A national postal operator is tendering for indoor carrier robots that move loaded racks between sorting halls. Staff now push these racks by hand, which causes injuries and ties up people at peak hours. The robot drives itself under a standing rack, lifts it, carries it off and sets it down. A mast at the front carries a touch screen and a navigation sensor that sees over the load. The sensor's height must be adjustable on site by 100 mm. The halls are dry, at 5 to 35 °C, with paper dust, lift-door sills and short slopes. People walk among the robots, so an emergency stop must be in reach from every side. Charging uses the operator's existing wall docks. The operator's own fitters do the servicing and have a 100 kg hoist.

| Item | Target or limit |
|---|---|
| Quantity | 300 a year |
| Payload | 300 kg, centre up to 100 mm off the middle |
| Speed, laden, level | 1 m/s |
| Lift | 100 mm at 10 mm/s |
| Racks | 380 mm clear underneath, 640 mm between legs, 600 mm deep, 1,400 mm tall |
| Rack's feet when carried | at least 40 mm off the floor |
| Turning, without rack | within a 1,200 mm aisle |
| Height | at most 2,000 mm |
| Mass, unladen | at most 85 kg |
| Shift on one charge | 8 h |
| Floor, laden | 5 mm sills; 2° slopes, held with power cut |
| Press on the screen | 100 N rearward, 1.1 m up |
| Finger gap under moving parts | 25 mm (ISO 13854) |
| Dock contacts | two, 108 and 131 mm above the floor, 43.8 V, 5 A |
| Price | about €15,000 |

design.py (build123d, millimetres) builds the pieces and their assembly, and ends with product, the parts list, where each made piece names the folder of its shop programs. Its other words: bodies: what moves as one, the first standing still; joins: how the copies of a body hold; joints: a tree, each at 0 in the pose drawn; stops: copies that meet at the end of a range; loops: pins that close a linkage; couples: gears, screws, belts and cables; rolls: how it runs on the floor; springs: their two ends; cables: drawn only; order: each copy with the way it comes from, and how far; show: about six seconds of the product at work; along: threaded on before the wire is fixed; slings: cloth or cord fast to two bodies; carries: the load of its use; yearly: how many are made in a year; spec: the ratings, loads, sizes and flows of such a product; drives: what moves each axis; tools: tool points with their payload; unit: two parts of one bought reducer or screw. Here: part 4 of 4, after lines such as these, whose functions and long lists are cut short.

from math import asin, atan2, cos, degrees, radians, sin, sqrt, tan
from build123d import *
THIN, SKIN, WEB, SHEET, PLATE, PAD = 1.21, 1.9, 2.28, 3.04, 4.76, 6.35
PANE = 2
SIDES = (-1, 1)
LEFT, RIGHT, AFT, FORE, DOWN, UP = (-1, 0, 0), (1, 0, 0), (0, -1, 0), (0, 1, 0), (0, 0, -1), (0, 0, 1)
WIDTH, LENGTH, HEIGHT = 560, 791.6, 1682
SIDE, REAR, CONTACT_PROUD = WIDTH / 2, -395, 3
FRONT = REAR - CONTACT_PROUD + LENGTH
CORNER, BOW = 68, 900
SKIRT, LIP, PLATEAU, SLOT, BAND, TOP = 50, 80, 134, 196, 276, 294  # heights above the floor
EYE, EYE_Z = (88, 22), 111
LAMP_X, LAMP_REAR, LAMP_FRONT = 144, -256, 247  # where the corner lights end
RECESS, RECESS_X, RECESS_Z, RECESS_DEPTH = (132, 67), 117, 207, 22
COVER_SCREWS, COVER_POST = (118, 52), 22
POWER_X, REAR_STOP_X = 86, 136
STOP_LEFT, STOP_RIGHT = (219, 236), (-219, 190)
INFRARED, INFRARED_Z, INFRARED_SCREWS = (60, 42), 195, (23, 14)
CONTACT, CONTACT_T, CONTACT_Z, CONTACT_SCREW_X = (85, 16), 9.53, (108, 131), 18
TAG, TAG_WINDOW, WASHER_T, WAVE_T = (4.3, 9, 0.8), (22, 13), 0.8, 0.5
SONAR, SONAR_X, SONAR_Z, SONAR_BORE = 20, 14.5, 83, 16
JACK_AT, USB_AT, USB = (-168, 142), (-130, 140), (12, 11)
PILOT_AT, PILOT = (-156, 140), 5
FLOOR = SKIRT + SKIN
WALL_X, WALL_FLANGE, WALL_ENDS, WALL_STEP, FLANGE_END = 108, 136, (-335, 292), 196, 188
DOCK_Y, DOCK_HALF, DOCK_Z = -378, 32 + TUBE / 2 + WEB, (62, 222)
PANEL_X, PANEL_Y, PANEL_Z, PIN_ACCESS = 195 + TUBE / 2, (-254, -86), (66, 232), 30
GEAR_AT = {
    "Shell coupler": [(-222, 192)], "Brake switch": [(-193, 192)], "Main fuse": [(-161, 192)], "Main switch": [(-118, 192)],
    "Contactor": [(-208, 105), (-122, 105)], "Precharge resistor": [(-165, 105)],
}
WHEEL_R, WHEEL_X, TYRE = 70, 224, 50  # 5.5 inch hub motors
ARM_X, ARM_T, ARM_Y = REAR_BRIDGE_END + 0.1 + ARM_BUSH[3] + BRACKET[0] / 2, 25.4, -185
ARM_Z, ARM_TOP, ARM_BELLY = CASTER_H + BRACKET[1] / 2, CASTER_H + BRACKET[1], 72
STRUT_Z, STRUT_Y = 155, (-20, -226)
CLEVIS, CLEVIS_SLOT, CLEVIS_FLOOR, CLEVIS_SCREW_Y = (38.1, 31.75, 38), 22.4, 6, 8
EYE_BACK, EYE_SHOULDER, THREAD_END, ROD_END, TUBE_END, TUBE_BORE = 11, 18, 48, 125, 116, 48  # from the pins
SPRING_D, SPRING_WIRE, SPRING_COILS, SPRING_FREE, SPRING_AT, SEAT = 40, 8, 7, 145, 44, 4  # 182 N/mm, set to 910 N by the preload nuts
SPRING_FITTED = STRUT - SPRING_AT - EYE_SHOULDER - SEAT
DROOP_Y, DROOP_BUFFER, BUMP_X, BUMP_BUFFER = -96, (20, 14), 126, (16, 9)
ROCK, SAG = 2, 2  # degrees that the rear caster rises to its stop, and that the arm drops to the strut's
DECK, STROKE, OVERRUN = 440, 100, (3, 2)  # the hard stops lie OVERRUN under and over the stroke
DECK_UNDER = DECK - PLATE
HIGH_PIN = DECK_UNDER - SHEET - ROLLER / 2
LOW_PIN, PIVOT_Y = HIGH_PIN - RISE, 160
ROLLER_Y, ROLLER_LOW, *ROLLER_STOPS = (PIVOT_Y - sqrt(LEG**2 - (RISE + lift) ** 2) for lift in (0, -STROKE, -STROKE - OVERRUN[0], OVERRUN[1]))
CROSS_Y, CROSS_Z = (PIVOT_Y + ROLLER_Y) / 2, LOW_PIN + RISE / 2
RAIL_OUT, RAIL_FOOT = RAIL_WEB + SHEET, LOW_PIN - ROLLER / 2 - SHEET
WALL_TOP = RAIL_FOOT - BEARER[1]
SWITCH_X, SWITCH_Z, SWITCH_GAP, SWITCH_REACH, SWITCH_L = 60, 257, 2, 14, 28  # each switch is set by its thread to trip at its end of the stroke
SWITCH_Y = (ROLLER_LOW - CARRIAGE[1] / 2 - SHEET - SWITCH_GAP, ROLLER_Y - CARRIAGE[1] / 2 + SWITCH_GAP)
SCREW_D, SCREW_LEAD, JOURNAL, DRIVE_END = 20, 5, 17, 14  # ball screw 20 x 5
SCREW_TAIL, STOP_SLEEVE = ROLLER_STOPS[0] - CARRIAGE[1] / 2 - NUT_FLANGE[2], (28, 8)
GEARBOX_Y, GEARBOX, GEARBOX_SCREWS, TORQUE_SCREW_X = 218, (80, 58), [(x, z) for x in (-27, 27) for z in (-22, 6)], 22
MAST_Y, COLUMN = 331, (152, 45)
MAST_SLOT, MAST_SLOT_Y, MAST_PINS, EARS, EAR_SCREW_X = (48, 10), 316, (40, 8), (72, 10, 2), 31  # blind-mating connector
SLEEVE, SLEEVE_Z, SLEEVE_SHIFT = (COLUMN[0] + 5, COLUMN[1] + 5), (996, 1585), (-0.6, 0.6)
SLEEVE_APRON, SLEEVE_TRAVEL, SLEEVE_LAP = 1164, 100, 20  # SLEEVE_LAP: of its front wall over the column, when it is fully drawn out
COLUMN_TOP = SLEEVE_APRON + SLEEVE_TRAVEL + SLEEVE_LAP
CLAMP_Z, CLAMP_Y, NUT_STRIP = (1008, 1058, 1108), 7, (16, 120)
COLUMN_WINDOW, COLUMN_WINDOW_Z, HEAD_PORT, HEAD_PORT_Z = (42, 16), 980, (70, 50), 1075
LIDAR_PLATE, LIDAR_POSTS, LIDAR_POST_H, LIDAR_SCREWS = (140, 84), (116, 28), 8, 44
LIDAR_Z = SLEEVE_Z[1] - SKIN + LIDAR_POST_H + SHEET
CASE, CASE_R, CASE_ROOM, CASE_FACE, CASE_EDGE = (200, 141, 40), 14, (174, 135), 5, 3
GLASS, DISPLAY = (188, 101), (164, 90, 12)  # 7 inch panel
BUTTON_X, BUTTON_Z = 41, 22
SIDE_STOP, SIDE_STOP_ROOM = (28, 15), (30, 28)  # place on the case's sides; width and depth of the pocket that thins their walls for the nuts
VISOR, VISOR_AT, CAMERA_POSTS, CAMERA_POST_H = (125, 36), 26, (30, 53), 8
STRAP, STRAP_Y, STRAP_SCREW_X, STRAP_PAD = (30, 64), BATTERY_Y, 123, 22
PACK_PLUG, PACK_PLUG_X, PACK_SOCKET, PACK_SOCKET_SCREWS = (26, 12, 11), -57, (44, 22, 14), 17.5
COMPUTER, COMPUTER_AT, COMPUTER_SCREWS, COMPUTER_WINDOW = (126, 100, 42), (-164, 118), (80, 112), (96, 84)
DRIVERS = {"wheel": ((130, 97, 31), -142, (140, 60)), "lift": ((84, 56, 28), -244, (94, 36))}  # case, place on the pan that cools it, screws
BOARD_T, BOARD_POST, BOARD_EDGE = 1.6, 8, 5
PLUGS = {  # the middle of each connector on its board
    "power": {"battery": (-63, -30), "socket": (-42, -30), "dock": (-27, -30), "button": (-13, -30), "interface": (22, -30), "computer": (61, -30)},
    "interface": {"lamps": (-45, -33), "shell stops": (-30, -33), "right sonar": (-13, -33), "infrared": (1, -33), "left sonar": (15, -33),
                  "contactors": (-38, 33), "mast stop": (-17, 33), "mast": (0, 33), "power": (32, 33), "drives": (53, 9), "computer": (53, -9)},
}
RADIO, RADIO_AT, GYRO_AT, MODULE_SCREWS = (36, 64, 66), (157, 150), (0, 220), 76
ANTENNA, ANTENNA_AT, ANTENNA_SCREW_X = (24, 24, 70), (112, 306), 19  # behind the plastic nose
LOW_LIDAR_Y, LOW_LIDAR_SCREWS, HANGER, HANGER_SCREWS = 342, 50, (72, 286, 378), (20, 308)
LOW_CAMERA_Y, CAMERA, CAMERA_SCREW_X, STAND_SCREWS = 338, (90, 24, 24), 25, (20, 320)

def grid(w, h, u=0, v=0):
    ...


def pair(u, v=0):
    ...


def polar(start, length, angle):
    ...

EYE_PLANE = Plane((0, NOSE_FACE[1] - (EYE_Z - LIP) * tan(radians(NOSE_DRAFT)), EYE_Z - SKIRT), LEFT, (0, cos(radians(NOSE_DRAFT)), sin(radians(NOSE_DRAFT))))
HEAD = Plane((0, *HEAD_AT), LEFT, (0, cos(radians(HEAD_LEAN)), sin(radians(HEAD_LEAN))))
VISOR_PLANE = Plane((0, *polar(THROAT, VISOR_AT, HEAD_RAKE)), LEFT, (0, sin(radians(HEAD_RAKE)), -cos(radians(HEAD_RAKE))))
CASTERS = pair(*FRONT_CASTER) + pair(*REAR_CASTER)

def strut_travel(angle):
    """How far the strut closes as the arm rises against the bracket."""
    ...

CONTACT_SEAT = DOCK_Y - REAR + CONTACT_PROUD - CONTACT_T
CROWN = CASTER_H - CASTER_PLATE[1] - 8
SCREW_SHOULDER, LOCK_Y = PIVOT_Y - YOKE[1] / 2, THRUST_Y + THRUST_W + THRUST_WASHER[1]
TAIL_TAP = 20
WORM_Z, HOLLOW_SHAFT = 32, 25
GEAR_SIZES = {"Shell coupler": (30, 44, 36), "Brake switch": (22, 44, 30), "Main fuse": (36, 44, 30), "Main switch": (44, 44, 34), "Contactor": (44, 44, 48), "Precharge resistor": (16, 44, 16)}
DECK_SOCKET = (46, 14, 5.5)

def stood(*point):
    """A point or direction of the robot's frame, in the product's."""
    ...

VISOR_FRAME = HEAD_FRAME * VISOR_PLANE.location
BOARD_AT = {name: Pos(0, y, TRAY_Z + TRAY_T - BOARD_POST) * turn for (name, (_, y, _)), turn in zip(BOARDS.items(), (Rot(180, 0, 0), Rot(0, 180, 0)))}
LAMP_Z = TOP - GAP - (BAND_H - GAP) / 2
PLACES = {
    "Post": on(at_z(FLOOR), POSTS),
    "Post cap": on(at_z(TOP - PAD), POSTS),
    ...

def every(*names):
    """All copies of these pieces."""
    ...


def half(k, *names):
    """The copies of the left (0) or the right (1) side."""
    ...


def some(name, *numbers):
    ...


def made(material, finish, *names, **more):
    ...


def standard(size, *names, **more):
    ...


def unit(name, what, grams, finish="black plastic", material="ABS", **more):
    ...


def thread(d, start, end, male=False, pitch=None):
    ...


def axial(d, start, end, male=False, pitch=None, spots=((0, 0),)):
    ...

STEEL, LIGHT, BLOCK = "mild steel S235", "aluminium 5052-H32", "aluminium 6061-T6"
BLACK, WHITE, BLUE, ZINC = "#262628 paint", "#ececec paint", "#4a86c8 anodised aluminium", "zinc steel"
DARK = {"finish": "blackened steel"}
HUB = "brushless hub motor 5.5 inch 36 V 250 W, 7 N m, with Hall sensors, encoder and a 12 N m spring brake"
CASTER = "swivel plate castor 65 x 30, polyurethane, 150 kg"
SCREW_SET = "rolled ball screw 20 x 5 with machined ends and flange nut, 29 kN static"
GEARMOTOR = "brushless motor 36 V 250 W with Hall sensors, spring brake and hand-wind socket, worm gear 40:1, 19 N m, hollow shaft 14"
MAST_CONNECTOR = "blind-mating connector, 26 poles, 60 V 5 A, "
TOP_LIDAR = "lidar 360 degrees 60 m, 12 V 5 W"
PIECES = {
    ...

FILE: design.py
    **made(LIGHT, WHITE, "Rear shell", "Brow", "Ceiling", "Left slot wall", "Right slot wall", "Long band", "Short band", "Rear band", "Front band", "Shell lug", "Hatch frame", "Speaker box",
           "Switch box", "Speaker cover", "Mast foot", "Mast socket", "Gusset", "Column", "Column front", "Strip guide", "Head front", "Head side", "Head cheek", "Head back", "Sleeve", "Sleeve front", "Sleeve cap"),
    **made(LIGHT, "aluminium", "Nose lug", "Battery strap", "Board tray"),
    **made("ABS", "#ececec plastic", "Nose", "Screen case"),
    **made(BLOCK, WHITE, "Stop cup"),
    **made("acrylic", "#b4ecff plastic", "Rear lens", "Front lens"),
    **made("acrylic", "#1c1c1e plastic", "Nose window", "Visor"),
    **made("ABS", "black plastic", "Contact block"),
    **made("brass C260", "nickel", "Contact"),
    **made("foam", "black foam", "Battery mat", "Strap pad"),
    **made("FR4", "green", "Power board", "Interface board"),
    **standard("ISO4762 M8x25", "Cap screw", "Stop bolt", **DARK), **standard("ISO4762 M8x20", "Lug screw"), **standard("ISO4762 M6x60", "Yoke bolt"),
    **standard("ISO4762 M6x20", "Bearer screw", "Nut screw"), **standard("ISO4762 M6x16", "Rear caster screw", "Rail screw", "Tongue screw", "Strut screw"),
    **standard("ISO4762 M6x12", "Torque screw"), **standard("ISO4762 M6x10", "Front caster screw"), **standard("ISO4762 M4x16", "Contact screw"), **standard("ISO4762 M4x14", "Block screw"),
    **standard("ISO4762 M4x6", "Tag screw"), **standard("DIN137 M4", "Tag washer"), **standard("ISO7089 M4", "Contact washer"), **standard("ISO7380 M4x12", "Bracket screw"),
    **standard("ISO7380 M6x10", "Gearbox screw", "Top screw"), **standard("ISO7380 M5x10", "Clamp screw", **DARK), **standard("ISO7380 M5x8", "Strap screw", "Pan screw", "Catch screw", "Belly screw"),
    **standard("ISO7380 M4x10", "Hanger screw"), **standard("ISO7380 M4x8", "Skirt screw", "Tray screw", "Low lidar screw", "Top lidar screw", "Driver screw", "Flag screw"),
    **standard("ISO7380 M4x6", "Gear screw", "Computer screw", "Floor screw"), **standard("ISO4026 M6x12", "Trunnion screw"),
    **standard("ISO7380 M3x8", "Infrared screw", "Socket screw"), **standard("ISO7380 M3x8", "Plate screw", **DARK), **standard("ISO7380 M3x6", "Case screw", **DARK),
    **standard("ISO7380 M3x6", "Cover screw", "Board screw", "Low camera screw", "Head camera screw", "Ear screw"),
    **standard("ISO10642 M6x12", "Deck screw", **DARK), **standard("ISO10642 M6x18", "Foot screw"), **standard("ISO10642 M4x8", "Band screw", **DARK), **standard("ISO4026 M6x6", "Arm set screw", "Pivot set screw"),
    **standard("ISO4035 M16x1.5", "Preload nut", "Lock nut"), **standard("ISO4035 M8x1", "Switch nut", "Socket nut"), **standard("ISO7089 M16", "Thrust washer"), **standard("ISO2338 6x16", "Yoke dowel"),
    **standard("CLINCH M6", "Wall nut"), **standard("CLINCH M5", "Strap nut", "Pan nut"),
    **standard("CLINCH M4", "Band nut", "Lug nut", "Hanger nut", "Floor nut", "Gear nut", "Computer nut", "Tray nut", "Driver nut", "Block nut"), **standard("CLINCH M3", "Infrared nut"), **standard("INSERT M3x5", "Case insert"),
    **standard(f"STANDOFF M3x{COVER_POST}", "Cover post"), **standard(f"STANDOFF M3x{BOARD_POST}", "Board post", "Lidar post"), **standard(f"STANDOFF M3x{CAMERA_POST_H}", "Camera post", finish=WHITE),
    **standard("DIN6799 12", "Pin clip"), **standard("DIN6799 6", "Strut clip"), **standard("BEARING 6002", "Roller"), **standard("BEARING 6903", "Screw bearing"),
    **standard("FOOT 20x14", "Droop buffer"), **standard("FOOT 16x9", "Bump buffer"), **standard("MAGNET 10x3", "Magnet"), **standard("JACK 5.5x2.1", "Charging socket"),
    **unit("Hub stator", HUB, 1950, "steel", STEEL), **unit("Hub rotor", HUB, 1050, "#202022 paint", BLOCK), **unit("Tyre", HUB, 250, "black rubber", "rubber"),
    **unit("Caster plate", CASTER, 170, "blackened steel", STEEL), **unit("Caster fork", CASTER, 130, "blackened steel", STEEL), **unit("Caster wheel", CASTER, 100, "black plastic", "PA6"),
    **unit("Arm bush", "flanged plain bush ISO 3547, 20 x 23 x 11.5, steel back with PTFE lining", 11, "steel", STEEL),
    **unit("Leg bush", "flanged plain bush ISO 3547, 15 x 17 x 9, steel back with PTFE lining, 140 MPa", 4, "steel", STEEL),
    **unit("Shim pack", "shim rings DIN 988 15 x 21, 0.1 to 1 thick, stacked to suit", 3, "steel", STEEL),
    **unit("Lead screw", SCREW_SET, 1050, "steel", "hardened shaft steel", threads=axial(16, LOCK_Y - 2, LOCK_Y + 17, True, 1.5) + axial(8, SCREW_TAIL, SCREW_TAIL + TAIL_TAP)),
    **unit("Lead nut", SCREW_SET, 350, "steel", "bearing steel 100Cr6"),
    **unit("Thrust bearing", "thrust ball bearing 51203, 17 x 35 x 12", 50, "steel", "bearing steel 100Cr6"), **unit("Key", "parallel key DIN 6885 A 5 x 5 x 30", 6, "steel", "steel C45"),
    **unit("Lift gearmotor", GEARMOTOR, 2300, "#55585c paint", BLOCK, threads=[thread(6, (x, 0, z), (x, 7.5, z)) for x, z in GEARBOX_SCREWS]), **unit("Worm wheel", GEARMOTOR, 350, "bronze", "phosphor bronze"),
    **unit("Bellows", "pleated lift skirt of coated fabric with stiffeners, 506 x 710, 10 to 120 high", 330, "black fabric", "fabric"),
    **unit("Limit switch", "inductive proximity switch M8, flush, 2 mm, 12 V", 15, "nickel", "brass C360", threads=axial(8, 0, 24, True, 1)),
    **unit("Battery", "LiFePO4 battery pack 38.4 V 25 Ah with protection board, thermistor and shrouded plug", 8200),
    **unit("Battery socket", "blind-mating battery socket 60 V 60 A", 25, threads=axial(3, 0, -8, spots=pair(PACK_SOCKET_SCREWS))), **unit("Main switch", "two-pole battery isolator switch 48 V 100 A", 110),
    **unit("Contactor", "DC contactor 48 V 50 A with mirror contact, coil 12 V 2 W", 180), **unit("Precharge resistor", "wirewound resistor 100 ohm 25 W in a case", 20, "aluminium", BLOCK),
    **unit("Main fuse", "four-way fuse holder 58 V with fuses of 40, 10, 10 and 3 A", 80), **unit("Brake switch", "cam switch, three positions, four poles, 60 V 6 A", 70),
    **unit("Computer", "fanless industrial computer 12 V 20 W", 650, "#303034 paint", BLOCK), **unit("Radio", "Wi-Fi and LTE modem 12 V 3 W", 130), **unit("Antenna", "Wi-Fi and LTE antenna, 50 ohm", 30),
    **unit("Inertial unit", "inertial measurement unit 5 V 0.3 W", 40),
    **unit("Wheel driver", "two-axis hub servo driver 24 to 48 V, 15 A, 30 A peak, CAN, dynamic brake, two brake outputs", 430, "#303034 paint", BLOCK), **unit("Lift driver", "brushless motor driver 24 to 48 V, 15 A, CAN, limit inputs, brake output", 170, "#303034 paint", BLOCK),
    **unit("Low lidar", "lidar 270 degrees 25 m, 12 V 2.5 W", 190, threads=axial(4, 0, -7, spots=grid(LOW_LIDAR_SCREWS, LOW_LIDAR_SCREWS))),
    **unit("Top lidar", TOP_LIDAR, 380, threads=axial(4, 0, 7, spots=grid(LIDAR_SCREWS, LIDAR_SCREWS))), **unit("Lidar dome", TOP_LIDAR, 70, "#d0343c plastic", "PC"),
    **unit("Low camera", "depth camera 79 x 63 degrees, USB 5 V 2 W", 70, threads=axial(3, 0, 6, spots=pair(CAMERA_SCREW_X))), **unit("Head camera", "depth camera with mounting tab, USB 5 V 2 W", 70),
    **unit("Display", "7 inch touch panel computer 1024 x 600, 12 V 6 W", 290, "#18181a plastic", "glass"),
    **unit("Infrared receiver", "infrared docking receiver 5 V 0.1 W", 20), **unit("Sonar", "ultrasonic range sensor 16 mm, 5 V 0.1 W", 6), **unit("Speaker", "box loudspeaker 8 ohm 3 W", 45),
    **unit("Rear lamp", "flexible LED strip, blue, 12 V 1.5 W", 10, "white plastic", "PVC"), **unit("Front lamp", "flexible LED strip, blue, 12 V 1.5 W", 10, "white plastic", "PVC"),
    **unit("Stop button", "emergency stop button 22 mm, two NC contacts 3 A", 45, "#d42a30 plastic", threads=axial(22, 0, -12, True, 1)), **unit("Stop button nut", "panel nut M22x1", 3, threads=axial(22, 0, 4, pitch=1)),
    **unit("Head stop", "emergency stop button 16 mm, two NC contacts 3 A", 22, "#d42a30 plastic", threads=axial(16, 0, -12, True, 1)), **unit("Head stop nut", "panel nut M16x1", 2, threads=axial(16, 0, 3, pitch=1)),
    **unit("Power button", "latching push button 19 mm 5 A", 20, "stainless steel", "stainless steel 304", threads=axial(19, 0, -12, True, 1)),
    **unit("Start button", "push button 19 mm 3 A", 15, "#58b848 plastic", threads=axial(19, 0, -12, True, 1)), **unit("Button nut", "panel nut M19x1", 3, "nickel", "brass C360", threads=axial(19, 0, 3, pitch=1)),
    **unit("Mast plug", MAST_CONNECTOR + "plug", 12), **unit("Deck socket", MAST_CONNECTOR + "socket", 12), **unit("Shell coupler", "keyed panel coupler for the covers' leads, 60 V 10 A", 45),
    **unit("Pilot lamp", "LED indicator 5 mm with resistor, 48 V 0.1 W", 2, "#c02828 plastic", "PC"), **unit("Edge trim", "edge grommet strip for 2.3 sheet", 4, "black rubber", "rubber"),
    **unit("Cuff tape", "self-adhesive hook-and-loop tape, both halves, 8 wide", 20, "black plastic", "PA6"),
    **unit("Grommet", "grommet for a 14 hole, bore 8", 1, "black rubber", "rubber"), **unit("Service socket", "USB-B panel socket", 8), **unit("Contact tag", "ring terminal M4", 0.4, "tin", "copper"),
}

HANDS = ("left", "right")
CORNERS = ("front left", "front right", "rear left", "rear right")
MAST_WELDMENT = ("Mast foot", "Column", "Column front", "Strip guide", "Mast socket", "Gusset", "Head front", "Head side", "Head cheek", "Head back")
DECK_FRAME = ("Left upper rail", "Right upper rail", "Rail boss", "Deck pad", "Mast seat", "Mast rib", "Deck tie")

BODIES = {
    "chassis": ["Bottom plate-1"],
    **{f"{hand} rocker": half(k, "Pivot bracket", "Rear caster screw", "Rocker stop", "Tongue screw") + half(k, "Spring lug", "Strut pin", "Strut clip")[1::2] + half(k, "Arm bush")[2:] + half(k, "Lug screw")[2:] + some("Caster plate", k + 3)
       for k, hand in enumerate(HANDS)},
    **{f"{hand} arm": half(k, "Wheel arm", "Hub stator", "Axle cap", "Cap screw", "Droop buffer") + half(k, "Spring lug", "Strut pin", "Strut clip")[::2] + half(k, "Arm bush")[:2] + half(k, "Lug screw")[:2]
       for k, hand in enumerate(HANDS)},
    **{f"{hand} wheel": half(k, "Hub rotor", "Tyre") for k, hand in enumerate(HANDS)},
    **{f"{hand} strut rod": half(k, "Strut rod", "Strut screw", "Preload nut") + half(k, "Spring seat")[:1] for k, hand in enumerate(HANDS)},
    **{f"{hand} strut tube": half(k, "Strut tube") + half(k, "Spring seat")[1:] for k, hand in enumerate(HANDS)},
    **{f"{corner} fork": [copy] for corner, copy in zip(CORNERS, every("Caster fork"))},
    **{f"{corner} caster wheel": [copy] for corner, copy in zip(CORNERS, every("Caster wheel"))},
    "screw": every("Lead screw", "Stop sleeve", "Stop bolt", "Thrust washer", "Lock nut", "Key", "Worm wheel"),
    "carriage": every("Carriage", "Stop tube", "Lead nut", "Nut screw", "Middle spacer", "Switch flag", "Flag screw") + half(1, "Trunnion", "Trunnion screw") + some("Shim pack", 1, 2, 3, 4) + some("Roller", 1, 2) + some("Pin clip", 3, 4),
    "inner legs": every("Inner leg", "Inner torsion tube", "Centre shaft") + half(0, "Leg bush") + some("Shim pack", 5, 6) + some("Pin clip", 1, 2),
    "outer legs": every("Outer leg", "Outer torsion tube", "Roller shaft", "Short spacer") + half(1, "Leg bush") + some("Shim pack", 7, 8) + some("Roller", 3, 4) + some("Pin clip", 5, 6),
    "deck": every("Deck plate", "Deck rim", "Cuff tape", "Deck socket", "Mast plug", "Ear screw", "Deck screw", *DECK_FRAME, "Pivot shaft", "Pivot set screw", *MAST_WELDMENT, "Foot screw", "Visor", "Camera post", "Head camera", "Head camera screw", "Screen case", "Display",
                  "Case insert", "Case screw", "Head stop", "Head stop nut", "Start button") + some("Button nut", 2) + some("Shim pack", 13, 14),
    "sleeve": every("Sleeve", "Sleeve front", "Sleeve cap", "Grommet", "Nut strip", "Clamp screw", "Lidar post", "Lidar plate", "Plate screw", "Top lidar", "Lidar dome", "Top lidar screw"),
}


def join(how, firsts, seconds):
    """Each of the firsts to the second beside it; a shorter list of seconds is shared out evenly."""
    return [[a, seconds[k * len(seconds) // len(firsts)], how] for k, a in enumerate(firsts)]


WALLS, UPPER_RAILS, LOWER_RAILS = every("Left wall", "Right wall"), every("Left upper rail", "Right upper rail"), every("Left lower rail", "Right lower rail")
SLOT_WALLS = every("Left slot wall", "Right slot wall")

# Steel is MAG welded and aluminium TIG welded, before the powder coat. The screws of wheels, struts, lift and mast foot are set with threadlocker.
JOINS = [
    *join("weld", WALLS + every("Post", "Battery stop", "Bulkhead"), every("Bottom plate")), *join("weld", WALLS, every("Bulkhead")), *join("weld", every("Post cap"), every("Post")),
    *join("weld", WALLS + every("Caster pad"), every("Front bridge")), *join("weld", WALLS, every("Rear bridge")),
    *join("weld", some("Post", 4, 8), every("Dock bracket")), *join("weld", some("Post", 2, 3), every("Service panel")), *join("weld", some("Post", 6, 7), every("Computer panel")),
    *join("press", every("Wall nut"), WALLS), *join("glue", every("Bump buffer"), WALLS), *join("glue", every("Droop buffer"), every("Wheel arm")), *join("glue", every("Battery mat"), every("Battery pan")),
    *join("press", every("Strap nut"), WALLS), *join("press", every("Tray nut"), WALLS), *join("press", every("Driver nut"), every("Driver pan")), *join("press", every("Floor nut", "Pan nut"), every("Bottom plate")), *join("press", every("Gear nut"), every("Service panel")),
    *join("press", every("Block nut", "Infrared nut"), every("Dock bracket")), *join("press", every("Computer nut"), every("Computer panel")),
    *join("press", every("Arm bush"), half(0, "Wheel arm", "Pivot bracket") + half(1, "Wheel arm", "Pivot bracket")), *join("press", every("Leg bush"), every("Inner leg", "Outer leg")),
    *join("press", every("Screw bearing", "Yoke dowel"), every("Yoke")), *join("weld", every("Inner leg", "Outer leg"), every("Inner torsion tube", "Outer torsion tube")), *join("glue", every("Stop tube"), every("Carriage")),
    *join("weld", UPPER_RAILS, every("Mast seat")), *join("weld", UPPER_RAILS, every("Deck tie")), *join("weld", every("Deck pad"), UPPER_RAILS * 2), *join("weld", every("Deck rim"), every("Deck plate")),
    *join("weld", every("Mast rib"), every("Mast seat")), *join("weld", every("Mast rib"), some("Deck pad", 1, 2)), *join("glue", every("Cuff tape") * 2, every("Deck plate", "Bellows")), *join("weld", every("Rail boss"), UPPER_RAILS),
    *join("weld", every("Collar"), every("Top plate")), *join("weld", every("Collar"), every("Collar flange")), *join("glue", every("Bellows"), every("Collar flange")),
    *join("weld", every("Long band", "Rear band", "Shell lug", "Hatch frame", "Speaker box", "Switch box"), every("Rear shell")),
    *join("weld", every("Short band", "Front band", "Ceiling"), every("Brow")), *join("weld", SLOT_WALLS, every("Ceiling")),
    *join("press", every("Band nut"), [band for pair_ in zip(every("Long band"), every("Short band")) for band in pair_] + every("Rear band")), *join("press", every("Lug nut"), every("Shell lug", "Nose lug")),
    *join("glue", every("Nose lug", "Nose window"), every("Nose")), *join("glue", every("Rear lens"), every("Rear shell")), *join("glue", every("Front lens"), every("Brow")),
    *join("glue", every("Rear lamp", "Front lamp"), every("Rear lens", "Front lens")), *join("weld", every("Stop cup"), every("Brow", "Rear shell")),
    *join("glue", every("Magnet"), every("Hatch frame")), *join("magnet", every("Hatch") * 4, every("Magnet")), *join("press", every("Cover post"), every("Speaker box")), *join("glue", every("Speaker"), every("Speaker box")),
    *join("glue", every("Service socket", "Pilot lamp"), every("Rear shell")), *join("glue", every("Sonar"), every("Contact block")), *join("glue", every("Strap pad"), every("Battery strap")),
    *join("press", every("Board post"), every("Board tray")), *join("press", every("Hanger nut"), every("Lidar hanger")),
    *join("weld", every("Column", "Column front", "Mast socket", "Gusset"), every("Mast foot")), *join("weld", every("Column", "Head side", "Head front"), every("Column front")),
    *join("weld", every("Strip guide"), every("Column")), *join("weld", every("Gusset"), every("Mast socket")), *join("weld", every("Mast socket"), every("Column", "Column front")),
    *join("weld", every("Head side"), every("Head front")), *join("weld", every("Head side"), every("Head back")), *join("weld", every("Head cheek"), every("Head side")),
    *join("press", every("Camera post"), every("Head front")), *join("glue", every("Visor"), every("Head front")), *join("press", every("Case insert"), every("Screen case")), *join("glue", every("Display"), every("Screen case")),
    *join("weld", every("Sleeve front", "Sleeve cap"), every("Sleeve")), *join("press", every("Lidar post"), every("Sleeve cap")),
]


def joint(name, kind, on_, moves, at, axis, **more):
    return {"name": name, "type": kind, "on": on_, "moves": moves, "at": stood(*at), "axis": stood(*axis), **more}

BUMP = degrees((WALL_TOP - WEB - BUMP_BUFFER[1] - ARM_TOP - CLEVIS[2]) / (STRUT_Y[0] + 0.42 * BUMP_BUFFER[0] - ARM_Y))

JOINTS = [
    *[j for s, hand in zip(SIDES, HANDS) for j in (
        joint(f"{hand} rocker", "hinge", "chassis", f"{hand} rocker", (s * ARM_X, ARM_Y, ARM_Z), RIGHT, range=[-ROCK, 0]),
        joint(f"{hand} suspension", "hinge", f"{hand} rocker", f"{hand} arm", (s * ARM_X, ARM_Y, ARM_Z), RIGHT, range=[-SAG, BUMP]),
        joint(f"{hand} drive", "hinge", f"{hand} arm", f"{hand} wheel", (s * WHEEL_X, 0, WHEEL_R), LEFT),
        joint(f"{hand} strut eye", "hinge", f"{hand} arm", f"{hand} strut rod", (s * ARM_X, STRUT_Y[0], STRUT_Z), RIGHT),
        joint(f"{hand} strut", "slide", f"{hand} strut rod", f"{hand} strut tube", (s * ARM_X, STRUT_Y[0] - ROD_END, STRUT_Z), FORE, range=[strut_travel(-SAG), strut_travel(BUMP)]))],
    *[j for corner, carrier, (x, y), wheel in zip(CORNERS, ("chassis", "chassis", "left rocker", "right rocker"), CASTERS, PLACES["Caster wheel"]) for j in (
        joint(f"{corner} swivel", "hinge", carrier, f"{corner} fork", (x, y, CROWN), UP),
        joint(f"{corner} caster", "hinge", f"{corner} fork", f"{corner} caster wheel", wheel.position, LEFT))],
    joint("lift", "slide", "chassis", "deck", (0, PIVOT_Y, HIGH_PIN), UP, range=[-STROKE - OVERRUN[0], OVERRUN[1]]),
    joint("inner legs", "hinge", "deck", "inner legs", (0, PIVOT_Y, HIGH_PIN), RIGHT),
    joint("outer legs", "hinge", "chassis", "outer legs", (0, PIVOT_Y, LOW_PIN), RIGHT),
    joint("carriage", "slide", "chassis", "carriage", (0, ROLLER_Y, LOW_PIN), FORE),
    joint("screw", "hinge", "chassis", "screw", (0, PIVOT_Y, LOW_PIN), FORE),
    joint("mast", "slide", "deck", "sleeve", (0, MAST_Y, CLAMP_Z[1]), UP, range=[0, SLEEVE_TRAVEL], holds_by=["Nut strip-1", "Column-1"]),
]


def loop(between, at, **more):
    return {"between": between, "at": stood(*at), "axis": stood(*RIGHT), **more}


LOOPS = [
    *[loop([f"{hand} strut tube", f"{hand} rocker"], (s * ARM_X, STRUT_Y[1], STRUT_Z)) for s, hand in zip(SIDES, HANDS)],
    loop(["inner legs", "outer legs"], (0, CROSS_Y, CROSS_Z)),
    loop(["inner legs", "carriage"], (0, ROLLER_Y, LOW_PIN)),
    loop(["deck", "outer legs"], (0, ROLLER_Y, HIGH_PIN), type="slot", along=stood(*FORE)),
]


def back(way):
    return tuple(-v for v in way)


def put(names, way=None, travel=30, **more):
    return {"put": [names] if isinstance(names, str) else names, **({"from": stood(*way), "travel": travel} if way else {}), **more}


def each(names, way, travel=30):
    return [put(name, way, travel) for name in names]


def both(names, travel=30, inward=False):
    """Left and right copies, each from its own side; the left ones come first in each pair."""
    return [put(names[k::2], (-s if inward else s, 0, 0), travel) for k, s in enumerate(SIDES)]


def group(name, *steps):
    return {"group": name, "steps": list(steps)}


def bench(name, steps, way=None, travel=30, **more):
    """Built aside, then put in as one."""
    return [group(name, *steps), put(f"@{name}", way, travel, **more)]


def with_nuts(names, nuts, way, travel=10):
    """Groups of a sheet piece and the self-clinching nuts that are pressed into it."""
    n = len(nuts) // len(names)
    return [group(name.lower(), put(name), put(nuts[k * n:(k + 1) * n], way, travel)) for k, name in enumerate(names)]


def grouped(names):
    return [f"@{name.lower()}" for name in names]


def wheel_unit(k):
    """The rocker is built round a drift, which its pin pushes out."""
    out, hand, bushes, cups = (SIDES[k], 0, 0), HANDS[k], half(k, "Arm bush"), half(k, "Spring seat")
    arm = [put(half(k, "Wheel arm")), put(bushes[0], LEFT), put(bushes[1], RIGHT), put(half(k, "Droop buffer"), DOWN)]
    strut = [put(half(k, "Strut rod")), *each(half(k, "Preload nut"), AFT, 120), put(cups[0], AFT, 110), put(half(k, "Spring"), AFT, 110), put(cups[1], AFT, 20), put(half(k, "Strut tube"), AFT, 130),
             put(half(k, "Strut screw"), AFT, 120)]
    rocker = [put(half(k, "Pivot bracket")), put(bushes[2], LEFT), put(bushes[3], RIGHT), *bench(f"{hand} arm", arm, FORE, 50), put(half(k, "Spring lug"), UP),
              put(half(k, "Lug screw"), UP, 60), *bench(f"{hand} strut", strut, UP, 60), put(half(k, "Strut pin"), out, 60), put(half(k, "Strut clip"), UP),
              put(half(k, "Rocker stop"), UP), put(half(k, "Tongue screw"), UP)]
    return [*bench(f"{hand} suspension", rocker, AFT, 440), put(half(k, "Arm pin"), out, 150), put(half(k, "Arm set screw"), DOWN, 80),
            put(half(k, "Hub stator", "Hub rotor", "Tyre"), DOWN, 150), put(half(k, "Axle cap"), DOWN), put(half(k, "Cap screw"), DOWN, 40)]


def leg_frame(kind):
    """Welded, reamed and coated; then the bushes go in, from the side of their flanges."""
    name, bushes = kind.capitalize(), half(kind == "outer", "Leg bush")
    return bench(f"{kind} frame", [put(f"{name} torsion tube-1"), *both(every(f"{name} leg")), *both(bushes[::2], inward=True), *both(bushes[1::2], inward=kind == "outer")], UP, 80)


HEAD_WAY, HEAD_UP, VISOR_WAY = tuple(HEAD.z_dir), tuple(HEAD.y_dir), tuple(VISOR_PLANE.z_dir)
BAND_NUTS, LUG_NUTS, LUGS = every("Band nut"), every("Lug nut"), every("Shell lug", "Nose lug")

FRAME_STEPS = [
    put("Bottom plate-1"), put(every("Floor nut"), DOWN, 10), put(every("Pan nut"), UP, 10),
    *with_nuts(WALLS, half(0, "Wall nut", "Strap nut", "Tray nut") + half(1, "Wall nut", "Strap nut", "Tray nut"), DOWN), put(grouped(WALLS), UP, 150), put(every("Battery stop", "Bulkhead"), UP, 160),
    *bench("front bridge", [put("Front bridge-1"), put(every("Caster pad"), DOWN)], UP, 100), put("Rear bridge-1", RIGHT, 400), put(every("Post"), UP, 150), put(every("Post cap"), UP),
    *bench("dock bracket", [put("Dock bracket-1"), put(every("Block nut", "Infrared nut"), FORE, 10)], AFT, 90), *bench("service panel", [put("Service panel-1"), put(every("Gear nut"), RIGHT, 10)], LEFT, 80),
    *bench("computer panel", [put("Computer panel-1"), put(every("Computer nut"), LEFT, 10)], RIGHT, 80), put(every("Bump buffer"), DOWN, 10), *both(every("Edge trim"), 15),
    *wheel_unit(0), *wheel_unit(1),
    *[put([f"Caster {part}-{k + 1}" for part in ("plate", "fork", "wheel")], DOWN, 110) for k in range(4)], put(every("Front caster screw", "Rear caster screw"), DOWN, 100),
]

ELECTRIC_STEPS = [
    put(every("Radio", "Antenna", "Inertial unit"), UP, 250), put("Computer-1", RIGHT, 70), put(every("Computer screw"), RIGHT, 70),
    *bench("low camera", [put("Camera stand-1"), put("Low camera-1", FORE), put(every("Low camera screw"), AFT)], UP, 100), put(every("Floor screw"), UP, 250),
    *bench("strap", [put("Battery strap-1"), put(every("Strap pad", "Battery socket"), DOWN), put(every("Socket screw"), UP)], UP), put(every("Strap screw"), UP),
    *bench("tray", [put("Board tray-1"), put(every("Board post"), UP)], UP), put(every("Tray screw"), UP), put(every(*GEAR_AT), LEFT, 70), put(every("Gear screw"), LEFT, 70),
    *bench("contacts", [put("Contact block-1"), put(every("Contact", "Sonar"), AFT), put(every("Contact tag", "Contact washer"), FORE), put(every("Tag washer"), FORE),
                        put(every("Contact screw", "Tag screw"), FORE)], AFT), put(every("Block screw"), AFT),
    put("Infrared receiver-1", AFT), put(every("Infrared screw"), AFT),
]

SCISSOR_STEPS = [
    put("Carriage-1"), put("Stop tube-1", FORE), put("Switch flag-1", AFT), put(every("Flag screw"), AFT), *leg_frame("inner"), put(some("Shim pack", 1, 2), DOWN, 40), *both(half(1, "Trunnion"), 90),
    *bench("yoke", [put("Yoke-1"), put("Screw bearing-1", AFT), put(every("Yoke dowel"), DOWN)], FORE), *leg_frame("outer"), put(some("Shim pack", 5, 6, 9, 10), DOWN, 50),
    *both(half(0, "Trunnion"), 90), put(every("Trunnion screw"), UP), put(every("Centre shaft", "Roller shaft"), RIGHT, 350),
    *both(some("Shim pack", 3, 4, 7, 8, 11, 12), 40), *both(every("Short spacer", "Middle spacer", "Long spacer"), 40), *both(every("Roller")), put(some("Pin clip", 1, 2, 3, 4, 5, 6), UP),
    *both(LOWER_RAILS, 40), put(some("Pin clip", 7, 8), UP),
    put(every("Lead screw", "Lead nut"), AFT, 560), put(every("Nut screw"), AFT), *each(every("Thrust bearing", "Thrust washer", "Lock nut"), FORE, 100),
    put("Stop sleeve-1", AFT), put("Stop bolt-1", AFT, 40), put("Rail bearer-1", DOWN), put(every("Rail screw"), UP, 50),
    put("Switch bracket-1", UP, 80), put(every("Bracket screw"), UP), put("Limit switch-1", AFT), put("Switch nut-1", AFT), put("Limit switch-2", FORE), put("Switch nut-2", FORE, 15), put("Key-1", UP),
    *bench("gearmotor", [put(every("Lift gearmotor", "Worm wheel")), put("Torque arm-1", AFT), put(every("Gearbox screw"), AFT)], FORE, 120), put(every("Torque screw"), UP),
]

TOP_STEPS = [
    put("Top plate-1"), *each(every("Collar"), UP), put("Collar flange-1", UP),
    *bench("low lidar", [put("Lidar hanger-1"), put(every("Hanger nut"), DOWN), put("Low lidar-1", DOWN), put(every("Low lidar screw"), UP)], DOWN), put(every("Hanger screw"), UP),
]

REAR_SHELL_STEPS = [
    put("Rear shell-1"), *with_nuts(every("Long band", "Rear band"), BAND_NUTS[0:2] + BAND_NUTS[4:6] + BAND_NUTS[8:], DOWN), put(grouped(every("Long band", "Rear band")), UP),
    *with_nuts(LUGS[:6], LUG_NUTS[:6], UP), put(grouped(LUGS[:6]), DOWN), put("Hatch frame-1", RIGHT),
    *bench("speaker box", [put("Speaker box-1"), put(every("Cover post"), FORE)], FORE), put("Switch box-1", FORE), put("Stop cup-2", LEFT), put(every("Magnet"), RIGHT),
    put(every("Rear lens"), UP), put(every("Rear lamp"), UP), put("Speaker-1", AFT), put("Speaker cover-1", AFT), put(every("Cover screw"), AFT),
    put("Stop button-2", RIGHT, 60), put("Stop button nut-2", LEFT, 40), put(["Stop button-3", "Power button-1", "Charging socket-1", "Service socket-1"], AFT, 60),
    put(["Stop button nut-3", "Button nut-1", "Socket nut-1"], FORE, 40), put("Pilot lamp-1", AFT), put("Hatch-1", LEFT),
]

BROW_STEPS = [
    put("Brow-1"), put("Ceiling-1", DOWN), put(SLOT_WALLS, DOWN), *with_nuts(every("Short band"), BAND_NUTS[2:4] + BAND_NUTS[6:8], DOWN), put(grouped(every("Short band")), UP),
    put("Front band-1", UP), put("Stop cup-1", RIGHT), put(every("Front lens"), UP), put(every("Front lamp"), UP), put("Stop button-1", LEFT, 60), put("Stop button nut-1", RIGHT, 40),
]

NOSE_STEPS = [put("Nose-1"), *with_nuts(LUGS[6:], LUG_NUTS[6:], UP), put(grouped(LUGS[6:]), DOWN), put("Nose window-1", EYE_PLANE.z_dir)]

DECK_FRAME_STEPS = [
    put("Mast seat-1"), *both(UPPER_RAILS), *both(every("Rail boss"), inward=True), put(every("Deck tie", "Deck pad"), UP), put(every("Mast rib"), DOWN),
    put("Deck socket-1", DOWN), put(some("Ear screw", 1, 2), DOWN),
]

MAST_STEPS = [
    put("Mast foot-1"), put("Column-1", UP), put(every("Strip guide"), FORE, 60), put("Column front-1", FORE), put("Mast socket-1", AFT), put("Mast socket-2", FORE), put(every("Gusset"), UP, 50),
    *bench("head", [put("Head front-1"), put(every("Camera post"), VISOR_WAY), *both(every("Head side")), put("Head back-1", HEAD_UP), *both(every("Head cheek"))], FORE),
    put("Mast plug-1", DOWN), put(some("Ear screw", 3, 4), DOWN), put("Visor-1", VISOR_WAY), put("Head camera-1", path=[stood(*Vector(VISOR_WAY) * -50), stood(*Vector(HEAD_WAY) * 100)]), put(every("Head camera screw"), back(VISOR_WAY), 15),
    *bench("screen", [put("Screen case-1"), put(every("Case insert"), back(HEAD_WAY)), put(["Head stop-1", "Start button-1"], HEAD_UP), put(["Head stop nut-1", "Button nut-2"], back(HEAD_UP)),
                      *both(every("Head stop")[1:]), *both(every("Head stop nut")[1:], inward=True),
                      put("Display-1", HEAD_WAY)], HEAD_WAY, 60), put(every("Case screw"), back(HEAD_WAY), 15), put(every("Nut strip"), UP, 300),
    *bench("sleeve", [put("Sleeve-1"), put("Sleeve front-1", FORE), *bench("cap", [put("Sleeve cap-1"), put(every("Lidar post"), DOWN)], UP)], UP, 310),
    put("Grommet-1", UP), put(some("Clamp screw", 1, 2, 3), AFT), put(some("Clamp screw", 4, 5, 6), RIGHT),
    *bench("top lidar", [put("Lidar plate-1"), put(every("Top lidar", "Lidar dome"), UP), put(every("Top lidar screw"), DOWN)], UP), put(every("Plate screw"), UP),
]

ORDER = [
    *FRAME_STEPS, *ELECTRIC_STEPS,
    *bench("scissor", SCISSOR_STEPS, UP, 130), put(every("Yoke bolt", "Bearer screw"), UP, 80),
    *bench("top", TOP_STEPS, UP, 320), put(every("Top screw"), UP),
    *bench("rear shell", REAR_SHELL_STEPS, AFT, 480), *bench("brow", BROW_STEPS, FORE, 340), *bench("nose", NOSE_STEPS, FORE, 340),
    put(every("Band screw"), UP), put(every("Skirt screw"), DOWN),
    *bench("deck frame", DECK_FRAME_STEPS, path=[stood(0, -32, 0), stood(0, 0, 60)]), put(some("Shim pack", 13, 14), UP), put("Pivot shaft-1", RIGHT, 370), put(every("Pivot set screw"), DOWN),
    put("Bellows-1", UP, 130), *bench("deck", [put("Deck plate-1"), put("Deck rim-1", DOWN), put("Cuff tape-1", DOWN)], UP), put(every("Deck screw"), UP),
    *bench("mast", MAST_STEPS, UP), put(every("Foot screw"), UP, 40),
    put(every("Power board", "Interface board"), DOWN, 130), put(every("Board screw"), DOWN, 130),
    *bench("drivers", [put("Driver pan-1"), put(every("Driver nut"), DOWN, 10), put(every("Wheel driver", "Lift driver"), UP), put(every("Driver screw"), UP)], DOWN, 40), put(every("Belly screw"), DOWN),
    put("Battery-1", DOWN, 140), put(every("Battery catch"), DOWN), put(every("Catch screw"), DOWN),
    *bench("pan", [put("Battery pan-1"), put("Battery mat-1", UP)], DOWN), put(every("Pan screw"), DOWN),
]


def cable(d, finish, *points):
    """A lead through corners, bent to 3.2 d; a body's name among them passes the following ones to that body."""
    body, corners, through = "chassis", [], []
    for point in points:
        if isinstance(point, str):
            body = point
        else:
            corners.append((body, Vector(point)))
    ways = [(b - a).normalized() for (_, a), (_, b) in zip(corners, corners[1:])]
    for (body, corner), a, b in zip(corners, ways[:1] + ways, ways + ways[-1:]):
        reach = 3.2 * d * tan(radians(a.get_angle(b) / 2))
        for spot, way in [(corner - a * reach, a), (corner + b * reach, b)] if reach > 0.5 else [(corner, a)]:
            through.append([body, stood(*spot), stood(*way)])
    return {"d": d, "finish": finish, "through": through}


LANE, OVER_WALL, BAY_LANES = 181, (WALL_TOP + RAIL_FOOT) / 2, (141, 134)  # over the battery, over the walls, and under the boards
DRIVER_Z, WELL_Y, PACK_Y, GEAR_X = SKIRT + 16, -76, STRAP_Y - PACK_SOCKET[1] / 2, -226  # WELL_Y: between battery and tray
RED_WIRE, LEAD = "#c0281e rubber", "black rubber"


def plug(board, name, pin=0, lane=0):
    """The last two corners of a lead that comes up into a connector."""
    x, y, z = (BOARD_AT[board] * Pos(*PLUGS[board][name], BOARD_T)).position
    return [(x + pin, y, BAY_LANES[lane]), (x + pin, y, z)]


def well(x, *heights):
    return [(x, WELL_Y, z) for z in heights]


def over_left_wall(y, x, low):
    """In from the service panel, and down the well."""
    return [(5 - WALL_X, y, OVER_WALL), *well(x, OVER_WALL, low)]


def to_computer(k):
    """Over the right wall, and down into the computer's port k."""
    x, y, port = PANEL_X + 8 + 7 * (k % 5), -26 - 5.5 * k, -112 - 20 * (k // 5)
    return [(WALL_X - 12, y, OVER_WALL), (x, y, OVER_WALL), (x, port, OVER_WALL), (x, port, COMPUTER_AT[1] + COMPUTER[1] / 2)]


def driver(name, side=0, end=0, u=0):
    """A terminal on a driver's left or right side, or on its aft or fore end."""
    (w, h, _), y, _ = DRIVERS[name]
    return (side * w / 2, y + u, DRIVER_Z) if side else (u, y + end * h / 2, DRIVER_Z)


def terminal(name, end, k=0, x=GEAR_X, up=0):
    """On the aft (-1) or fore (1) face of a unit on the service panel."""
    y, z = GEAR_AT[name][k]
    return x, y + end * GEAR_SIZES[name][0] / 2, z + up


def tail(name, x, u, reach):
    """The first two corners of a lead that leaves a unit on the service panel upward, or downward if reach is negative."""
    (y, z), high = GEAR_AT[name][0], GEAR_SIZES[name][1] / 2
    z += high if reach > 0 else -high
    return [(x, y + u, z), (x, y + u, z + reach)]


def to_coupler(k, way=-1):
    """Along the left flank, from aft (-1) or from the front (1), to a plug behind the hatch."""
    (y, z), x = GEAR_AT["Shell coupler"][0], 14 - SIDE
    y, z = y + 7 * way, z + 5.5 * (k - 3)
    return [(-222, REAR + 33, z), (x, REAR + 80, z)] * (way < 0) + [(x, y, z), (-PANEL_X - THIN - GEAR_SIZES["Shell coupler"][2], y, z)]


def from_coupler(k):
    """Over the left wall, behind the lift's rails."""
    x, y = -215 - 5 * k, -298 - 5.5 * k
    return [terminal("Shell coupler", -1, x=x, up=2), (x, y, OVER_WALL), (5 - WALL_X, y, OVER_WALL)]


def down_the_rear(k):
    x, y = -76 + 5 * k, from_coupler(k)[-1][1]
    return [*from_coupler(k), (x, y, OVER_WALL), (x, y, BAY_LANES[k // 2])]


def to_deck(k):
    """Forward over the battery, and through the lift's service loop to the deck's socket."""
    lane, x, high = -84 - 5.5 * k, MAST_POLES[k], DECK_UNDER - PAD - 3
    return [(lane, 0, LANE - 1), (lane, 204, LANE - 1), (lane - 15, 222, 225), "deck", (lane + 10, 240, high - 46), (x, 262, high), (x, MAST_SLOT_Y - DECK_SOCKET[1] / 2, high)]


def up_the_mast(k):
    x = MAST_POLES[k]
    return ["deck", (x, MAST_SLOT_Y, DECK + 12), (x, MAST_SLOT_Y, DECK + 40), (x, MAST_Y + 3, DECK + 140)]


def in_head(u, v, w):
    return HEAD.from_local_coords((u, v, w))


DISPLAY_BACK, MAST_POLES = CASE[2] - PANE - DISPLAY[2], (15, 5, -5, -15)
CONTACTOR_Z = GEAR_AT["Contactor"][0][1]
FRONT_LAMP_END = polar((0, FRONT - BOW), BOW - 7, 90 - degrees(asin((LAMP_X + 5) / BOW)))

# Rails and their loads
#   38.4 V, 25 Ah pack -> battery socket -> main switch, first pole -> 40 A fuse -> two 50 A contactors in series -> wheel driver (2 x 15 A, 30 A peak) -> lift driver (15 A); 6 mm2 leads.
#     The first contactor charges the drivers through the 100 ohm resistor across the second, which closes three seconds later.
#     Each motor has its phases, its Hall or encoder lines and its brake coil to its driver, drawn as one lead
#     The drivers feed the three spring brakes, so these fall in whenever the contactors drop. The limit switches go to the lift driver's own inputs.
#   38.4 V -> 3 A fuse -> brake switch (run, wheels free, lift free), ahead of the contactors: 0.7 A. The coils' cores run from the drivers' plugs through its changeover contacts,
#   38.4 V -> 10 A fuse -> power board; 1.5 mm2 leads. The converters stop at 33 V, which leaves the pack enough for the brakes.
#   Dock contacts and charging socket (43.8 V, 5 A) -> a diode each on the power board, so that both are dead when bare -> 10 A fuse -> main switch, second pole -> pack.
#     With the main switch off, no charger reaches anything. The socket's own contact opens as a plug goes in, and that holds the first contactor off.
#     The interface board reads the voltages of dock and pack; the pilot lamp lies across the charging socket.
#   12 V, 5 A from the power board, behind the power button -> computer, and through its ports both lidars, the radio, the low camera, the inertial unit and the speaker: 3 A in all.
#     Its tracks, plug and lead bear the converter's limit of 7 A.
#   12 V, 5 A from the power board -> 3 A fuse -> interface board (5 V and 3.3 V of its own for sonar and infrared receiver) -> 1.5 A fuse -> display, with head camera and start button;
#     -> 1 A fuse -> lamps; -> two 0.5 A fuses -> stop chains and contactor coils: 1.5 A in all. No plug fits another's header, but for the two sonars'.
#   Stop circuit: each of the six buttons has a contact in two chains. Chain A lies between 12 V and the first contactor's coil, chain B between the second coil and ground.
#     The interface board reads chain A at its coil, chain B at both ends and each mirror contact by itself, and closes neither contactor again after a fault until the start button is pressed.
#     The head's three stops lie in series on a lead of their own, with no supply in it.
#   RS-232: computer -> interface board. CAN: interface board -> wheel driver -> lift driver.
# The battery and the mast plug in as they are fitted. The covers' leads end in keyed plugs at the coupler behind the hatch; boards and drivers are plugged from below, through the belly.
# The leads are tied every 150 to adhesive mounts, those of the drivers have a loop that lets the pan down by 100, and the four to the deck are wrapped into one loop
# that bows aft as the deck sinks; ties, loops and wrap are left out
CABLES = [
    # at the service panel
    cable(5, RED_WIRE, (PACK_PLUG_X - 13, PACK_Y, LANE), (PACK_PLUG_X - 13, 0, LANE), (PACK_PLUG_X - 13, -44, OVER_WALL), (GEAR_X, -44, OVER_WALL), terminal("Main switch", 1, up=3)),
    *[cable(d, finish, *tail(first, x, u, 3.6 * d), *tail(second, x, v, 3.6 * d)[::-1]) for d, finish, x, first, u, second, v in (
        (5, RED_WIRE, -233, "Main switch", 0, "Main fuse", 8), (3, RED_WIRE, -219, "Main switch", -12, "Main fuse", 8),
        (2.5, RED_WIRE, GEAR_X, "Main fuse", -10, "Brake switch", 3), (3, LEAD, GEAR_X, "Brake switch", -5, "Shell coupler", 2))],
    cable(5, RED_WIRE, *tail("Main fuse", -234, -8, -21), *tail("Contactor", -234, 0, 22)[::-1]),
    *[cable(d, finish, terminal("Contactor", 1, 0, x, up), terminal("Contactor", -1, 1, x, up)) for d, finish, x, up in ((5, RED_WIRE, -244, 8), (4, LEAD, -250, -10))],
    *[cable(2, RED_WIRE, terminal("Contactor", -end, k, -217), terminal("Precharge resistor", end, 0, -217)) for k, end in enumerate(SIDES)],
    cable(4, RED_WIRE, *tail("Main fuse", GEAR_X, 8, -16), (GEAR_X, -84, 154), (GEAR_X, -60, OVER_WALL), *over_left_wall(-60, -50, BAY_LANES[0]), *plug("power", "battery", -2)),
    cable(3, LEAD, (PACK_PLUG_X + 13, PACK_Y, LANE), *well(PACK_PLUG_X + 13, LANE, BAY_LANES[0]), *plug("power", "battery", 3)),
    cable(4, LEAD, terminal("Contactor", 1, 1, -252), (-252, -84, CONTACTOR_Z), (-252, -68, OVER_WALL), *over_left_wall(-68, -72, BAY_LANES[1]), *plug("interface", "contactors", lane=1)),
    # to the drivers
    cable(5, RED_WIRE, terminal("Contactor", 1, 1, -242, 8), (-242, -82, CONTACTOR_Z + 8), (-242, WELL_Y, OVER_WALL), *well(-78, OVER_WALL, 110), *well(-62.5, 90, DRIVER_Z), driver("wheel", end=1, u=-62.5)),
    cable(5, LEAD, (PACK_PLUG_X, PACK_Y, LANE), (PACK_PLUG_X, 0, LANE), *well(PACK_PLUG_X, LANE, DRIVER_Z), driver("wheel", end=1, u=PACK_PLUG_X)),
    *[cable(5, finish, driver("wheel", end=-1, u=x), driver("lift", end=1, u=x)) for x, finish in ((-20, RED_WIRE), (-12, LEAD), (20, LEAD))],
    *[cable(3, LEAD, *tail("Brake switch", x, 0, -22), (x, -82, 148), (x, y, OVER_WALL), *over_left_wall(y, u, low), *end) for x, y, u, low, end in (
        (-216, -36, -36, DRIVER_Z, [driver("wheel", end=1, u=-36)]), (-221, -31, -30, 90, [(-30, -201, 90), (-30, -201, DRIVER_Z), driver("lift", end=1, u=-30)]))],
    *[cable(5, LEAD, f"{hand} arm", (s * (WHEEL_X - 20), 0, WHEEL_R), (s * 113, 0, WHEEL_R), "chassis", (s * 113, -108, 76), (s * 88, -140, 76), (s * 88, -170, DRIVER_Z), driver("wheel", s, u=-28))
      for s, hand in zip(SIDES, HANDS)],
    cable(6, LEAD, (92, GEARBOX_Y + 14, LOW_PIN + WORM_Z - 28.5), (92, GEARBOX_Y + 4, LANE), *well(92, LANE, 88), (92, -205, 88), (72, -238, DRIVER_Z), driver("lift", 1, u=6)),
    cable(3, LEAD, (SWITCH_X, SWITCH_Y[0] - SWITCH_L, SWITCH_Z), *[(SWITCH_X, -296, z) for z in (SWITCH_Z, 100)], (20, -286, DRIVER_Z), driver("lift", end=-1, u=20)),
    cable(3, LEAD, (SWITCH_X, SWITCH_Y[1] + SWITCH_L, SWITCH_Z), *[(x, SWITCH_Y[1] + SWITCH_L + 10, SWITCH_Z) for x in (SWITCH_X, SWITCH_X + 20)],
          *[(SWITCH_X + 20, -296, z) for z in (SWITCH_Z, 100)], (30, -286, DRIVER_Z), driver("lift", end=-1, u=30)),
    cable(4, LEAD, *plug("interface", "drives")[::-1], *well(-20, BAY_LANES[0], DRIVER_Z), driver("wheel", end=1, u=-20)),
    # under the boards
    cable(3.5, LEAD, *plug("power", "interface")[::-1], *plug("interface", "power")),
    *[cable(3, finish, (5.2 * s, DOCK_Y - CONTACT_SEAT + TAG[2], z), (5.2 * s, -345, z), (5.2 * s, -300, BAY_LANES[1]), (5.2 * s, -200, BAY_LANES[1]), *plug("power", "dock", 2 * s, 1))
      for s, z, finish in zip(SIDES, CONTACT_Z, (LEAD, RED_WIRE))],
    *[cable(3, LEAD, (s * SONAR_X, DOCK_Y + 1.4, SONAR_Z), (s * SONAR_X, -336, SONAR_Z), (s * 14, -300, BAY_LANES[0]), *plug("interface", f"{hand} sonar")) for s, hand in zip(SIDES, HANDS)],
    cable(3, LEAD, (0, DOCK_Y, INFRARED_Z - 8), (0, -350, INFRARED_Z - 8), (0, -305, BAY_LANES[0]), *plug("interface", "infrared")),
    # in the covers
    *[cable(d, LEAD, (x, REAR + depth, z), (x, REAR + 36, z), *to_coupler(k)) for k, (d, (x, z), depth) in enumerate(((4, JACK_AT, 13), (2, PILOT_AT, 14), (4, USB_AT, 18)))],
    cable(3, LEAD, (-RECESS_X, REAR + SKIN + RECESS_DEPTH, RECESS_Z), (-RECESS_X, -352, RECESS_Z), *to_coupler(3)),
    *[cable(4, LEAD, (x, y, RECESS_Z), (x, y + 16, RECESS_Z), (x, y + 16, 255), (50, -350 - k, 255), (-170, -350 - k, 255), *to_coupler(k)) for k, x, y in ((4, POWER_X, -349), (5, REAR_STOP_X, -335))],
    cable(4, LEAD, (229, STOP_RIGHT[0] - 10, STOP_RIGHT[1]), (229, -342, RECESS_Z), (REAR_STOP_X + 10, -342, RECESS_Z)),
    cable(4, LEAD, (-229, STOP_LEFT[0] - 10, STOP_LEFT[1]), (-229, 150, STOP_LEFT[1]), (14 - SIDE, 80, 250), (14 - SIDE, -160, 250), *to_coupler(5, 1)),
    cable(3, LEAD, (LAMP_X + 5, REAR + 7, LAMP_Z), (-LAMP_X - 5, REAR + 7, LAMP_Z)),
    cable(3, LEAD, (*FRONT_LAMP_END, LAMP_Z), (0, FRONT - 10, LAMP_Z), (-FRONT_LAMP_END[0], FRONT_LAMP_END[1], LAMP_Z)),
    *[cable(3, LEAD, (7 - SIDE, y, LAMP_Z), (7 - SIDE, bend, LAMP_Z), *to_coupler(6, way)[-2:]) for y, bend, way in ((LAMP_REAR - 5, -235, -1), (LAMP_FRONT + 5, -180, 1))],
    # from the coupler
    *[cable(4, LEAD, *down_the_rear(k), *plug(board, name, lane=k // 2))
      for k, (board, name) in enumerate((("interface", "lamps"), ("interface", "shell stops"), ("power", "socket"), ("power", "button")))],
    *[cable(4, LEAD, *from_coupler(k), (-60 - 5 * k, from_coupler(k)[-1][1], LANE), (-60 - 5 * k, -100, LANE), (-40, to_computer(k + 4)[0][1], OVER_WALL), *to_computer(k + 4)[1:]) for k in (4, 5)],
    # to the computer
    *[cable(4, LEAD, *plug(board, "computer")[::-1], *well(x, BAY_LANES[0], OVER_WALL), *to_computer(k)) for board, x, k in (("power", 46, 6), ("interface", 72, 7))],
    cable(3, LEAD, (20, GYRO_AT[1], FLOOR + 20), (30, GYRO_AT[1] - 16, LANE - 1), (44, 150, LANE - 1), (44, -10, LANE - 1), *to_computer(3)),
    cable(4, LEAD, (0, LOW_CAMERA_Y, EYE_Z - 4), (0, 315, EYE_Z - 4), (0, 290, 92), (45, 200, 92), (52, 200, LANE - 1), (52, -4, LANE - 1), *to_computer(2)),
    cable(5, LEAD, (12, LOW_LIDAR_Y - 52, 165), (12, 235, 165), (60, 196, LANE - 1), (60, 2, LANE - 1), *to_computer(1)),
    cable(5, LEAD, (150, 128, FLOOR + RADIO[2]), (150, 128, 152), (168, 50, 178), (244, 10, OVER_WALL), *to_computer(14)[2:]),
    cable(3, LEAD, (143, RADIO_AT[1] + RADIO[1] / 2, 84), (143, 192, 84), (118, 208, 84), (118, ANTENNA_AT[1] - ANTENNA[1] / 2, 84)),
    # to the deck: the head's stops, the display's supply, and the network leads of display and top lidar
    *[cable(4, LEAD, *plug("interface", name)[::-1], *well(-84 - 5.5 * k, BAY_LANES[0], LANE - 1), *to_deck(k)) for k, name in enumerate(("mast stop", "mast"))],
    *[cable(5, LEAD, *to_computer(port)[::-1], (-40, to_computer(port)[0][1], OVER_WALL), (-84 - 5.5 * k, -24, LANE - 1), *to_deck(k)) for k, port in ((2, 4), (3, 5))],
    cable(4, LEAD, *up_the_mast(0), (22, MAST_Y + 3, HEAD_PORT_Z - 8), in_head(-30, 0, 4), in_head(-BUTTON_X, 24, BUTTON_Z - 4), in_head(-BUTTON_X, CASE[1] / 2 - 24, BUTTON_Z - 4)),
    *[cable(3 + k, LEAD, *up_the_mast(k), (MAST_POLES[k], MAST_Y + 3, HEAD_PORT_Z - 8), in_head(-MAST_POLES[k], -10, DISPLAY_BACK)) for k in (1, 2)],
    cable(5, LEAD, *up_the_mast(3), (-45, MAST_Y + 3, 1000), (-45, MAST_Y + 3, COLUMN_TOP + 20), (55, MAST_Y, COLUMN_TOP + 70),
          "sleeve", (-55, MAST_Y, 1400), (55, MAST_Y, 1460), (SLEEVE_SHIFT[0], MAST_Y, 1550), (SLEEVE_SHIFT[0], MAST_Y, LIDAR_Z)),
    cable(3, LEAD, "deck", (VISOR_FRAME * Pos(30, 0, -PANE - 0.5 - CAMERA[2])).position, (VISOR_FRAME * Pos(30, 0, -62)).position, in_head(30, -25, DISPLAY_BACK)),
    cable(3, LEAD, "deck", in_head(BUTTON_X, CASE[1] / 2 - 22, BUTTON_Z - 4), in_head(BUTTON_X, 20, 8), in_head(BUTTON_X, 12, DISPLAY_BACK)),
    # from the head's top stop to those in its right and left side
    cable(3, LEAD, "deck", in_head(-BUTTON_X - 5, CASE[1] / 2 - 24, BUTTON_Z - 2), in_head(-BUTTON_X - 5, *SIDE_STOP), in_head(24 - CASE[0] / 2, *SIDE_STOP)),
    cable(3, LEAD, "deck", in_head(5 - BUTTON_X, CASE[1] / 2 - 24, BUTTON_Z - 2), in_head(5 - BUTTON_X, 28, 13), in_head(46, 30, 4), in_head(CASE[0] / 2 - 24, *SIDE_STOP)),
]

LOAD_POINT = stood(0, -20, DECK)

product = {
    "name": "Lifting carrier with mast",
    "yearly": 300,
    "pieces": PIECES,
    "bodies": BODIES,
    "joins": JOINS,
    "joints": JOINTS,
    "loops": LOOPS,
    "couples": [{"follows": "screw", "drive": "carriage", "ratio": -360 / SCREW_LEAD, "between": ["Lead screw-1", "Lead nut-1"], "unit": True}],
    "stops": [
        *[{"joint": f"{hand} {name}", "at": at, "between": pair_} for k, hand in enumerate(HANDS) for name, at, pair_ in (
            ("rocker", -ROCK, half(k, "Rocker stop") + [WALLS[k]]), ("rocker", 0, half(k, "Rocker stop") + [WALLS[k]]),
            ("suspension", -SAG, half(k, "Strut screw", "Strut tube")), ("suspension", BUMP, half(k, "Spring lug")[:1] + half(k, "Bump buffer")))],
        {"joint": "lift", "at": -STROKE - OVERRUN[0], "between": ["Lead nut-1", "Stop sleeve-1"]}, {"joint": "lift", "at": OVERRUN[1], "between": ["Stop tube-1", "Yoke-1"]},
        {"joint": "mast", "at": 0, "between": ["Clamp screw-1", "Column-1"]}, {"joint": "mast", "at": SLEEVE_TRAVEL, "between": ["Clamp screw-3", "Column-1"]},
    ],
    "springs": [{"copy": f"Spring-{k + 1}", "from": [f"{hand} strut rod", stood(s * ARM_X, STRUT_Y[0] - SPRING_AT, STRUT_Z)], "to": [f"{hand} strut tube", stood(s * ARM_X, STRUT_Y[0] - SPRING_AT - SPRING_FITTED, STRUT_Z)]}
                for k, (s, hand) in enumerate(zip(SIDES, HANDS))],
    "slings": [["Bellows-1", "chassis", "deck"]],  # a bellows that carries nothing: bonded below, and peeled off its tape above for service
    "rolls": {"along": stood(*FORE), "wheels": [[f"{hand} drive", tyre] for hand, tyre in zip(HANDS, every("Tyre"))] + [[f"{corner} caster", wheel] for corner, wheel in zip(CORNERS, every("Caster wheel"))]},
    "drives": [
        *[{"joint": f"{hand} drive", "by": half(k, "Hub stator", "Hub rotor"), "rated": 7, "peak": 18, "speed": 820, "brake": True} for k, hand in enumerate(HANDS)],
        # With the deck at its lowest, 3700 N is 14.6 kN on the screw, or 16 N m with the friction of nut and pivots.
        {"joint": "lift", "by": ["Lift gearmotor-1", "Worm wheel-1"], "rated": 3700, "peak": 5500, "speed": 10, "brake": True},
    ],
    "tools": [{"on": "Deck plate-1", "at": LOAD_POINT, "payload_kg": 300}],
    "carries": [{"on": ["Deck plate-1"], "newtons": 2950}],
    "cables": CABLES,
    "order": ORDER,
    "show": [
        {"move": {"lift": -STROKE, "mast": SLEEVE_TRAVEL / 2}, "seconds": 1.5}, {"move": {"roll": -500, **{f"{corner} swivel": 180 for corner in CORNERS}}, "seconds": 1.5},
        {"move": {"lift": 0}, "seconds": 1.5}, {"move": {"roll": 300, **{f"{corner} swivel": 0 for corner in CORNERS}}, "seconds": 1.5},
    ],
    "spec": {"size": [None, WIDTH, HEIGHT], "grams": 65000, "volts": 38.4, "watts": 120, "run_hours": 8, "loads": [{"on": "Deck plate-1", "newtons": 2950, "way": DOWN, "at": LOAD_POINT}]},
}
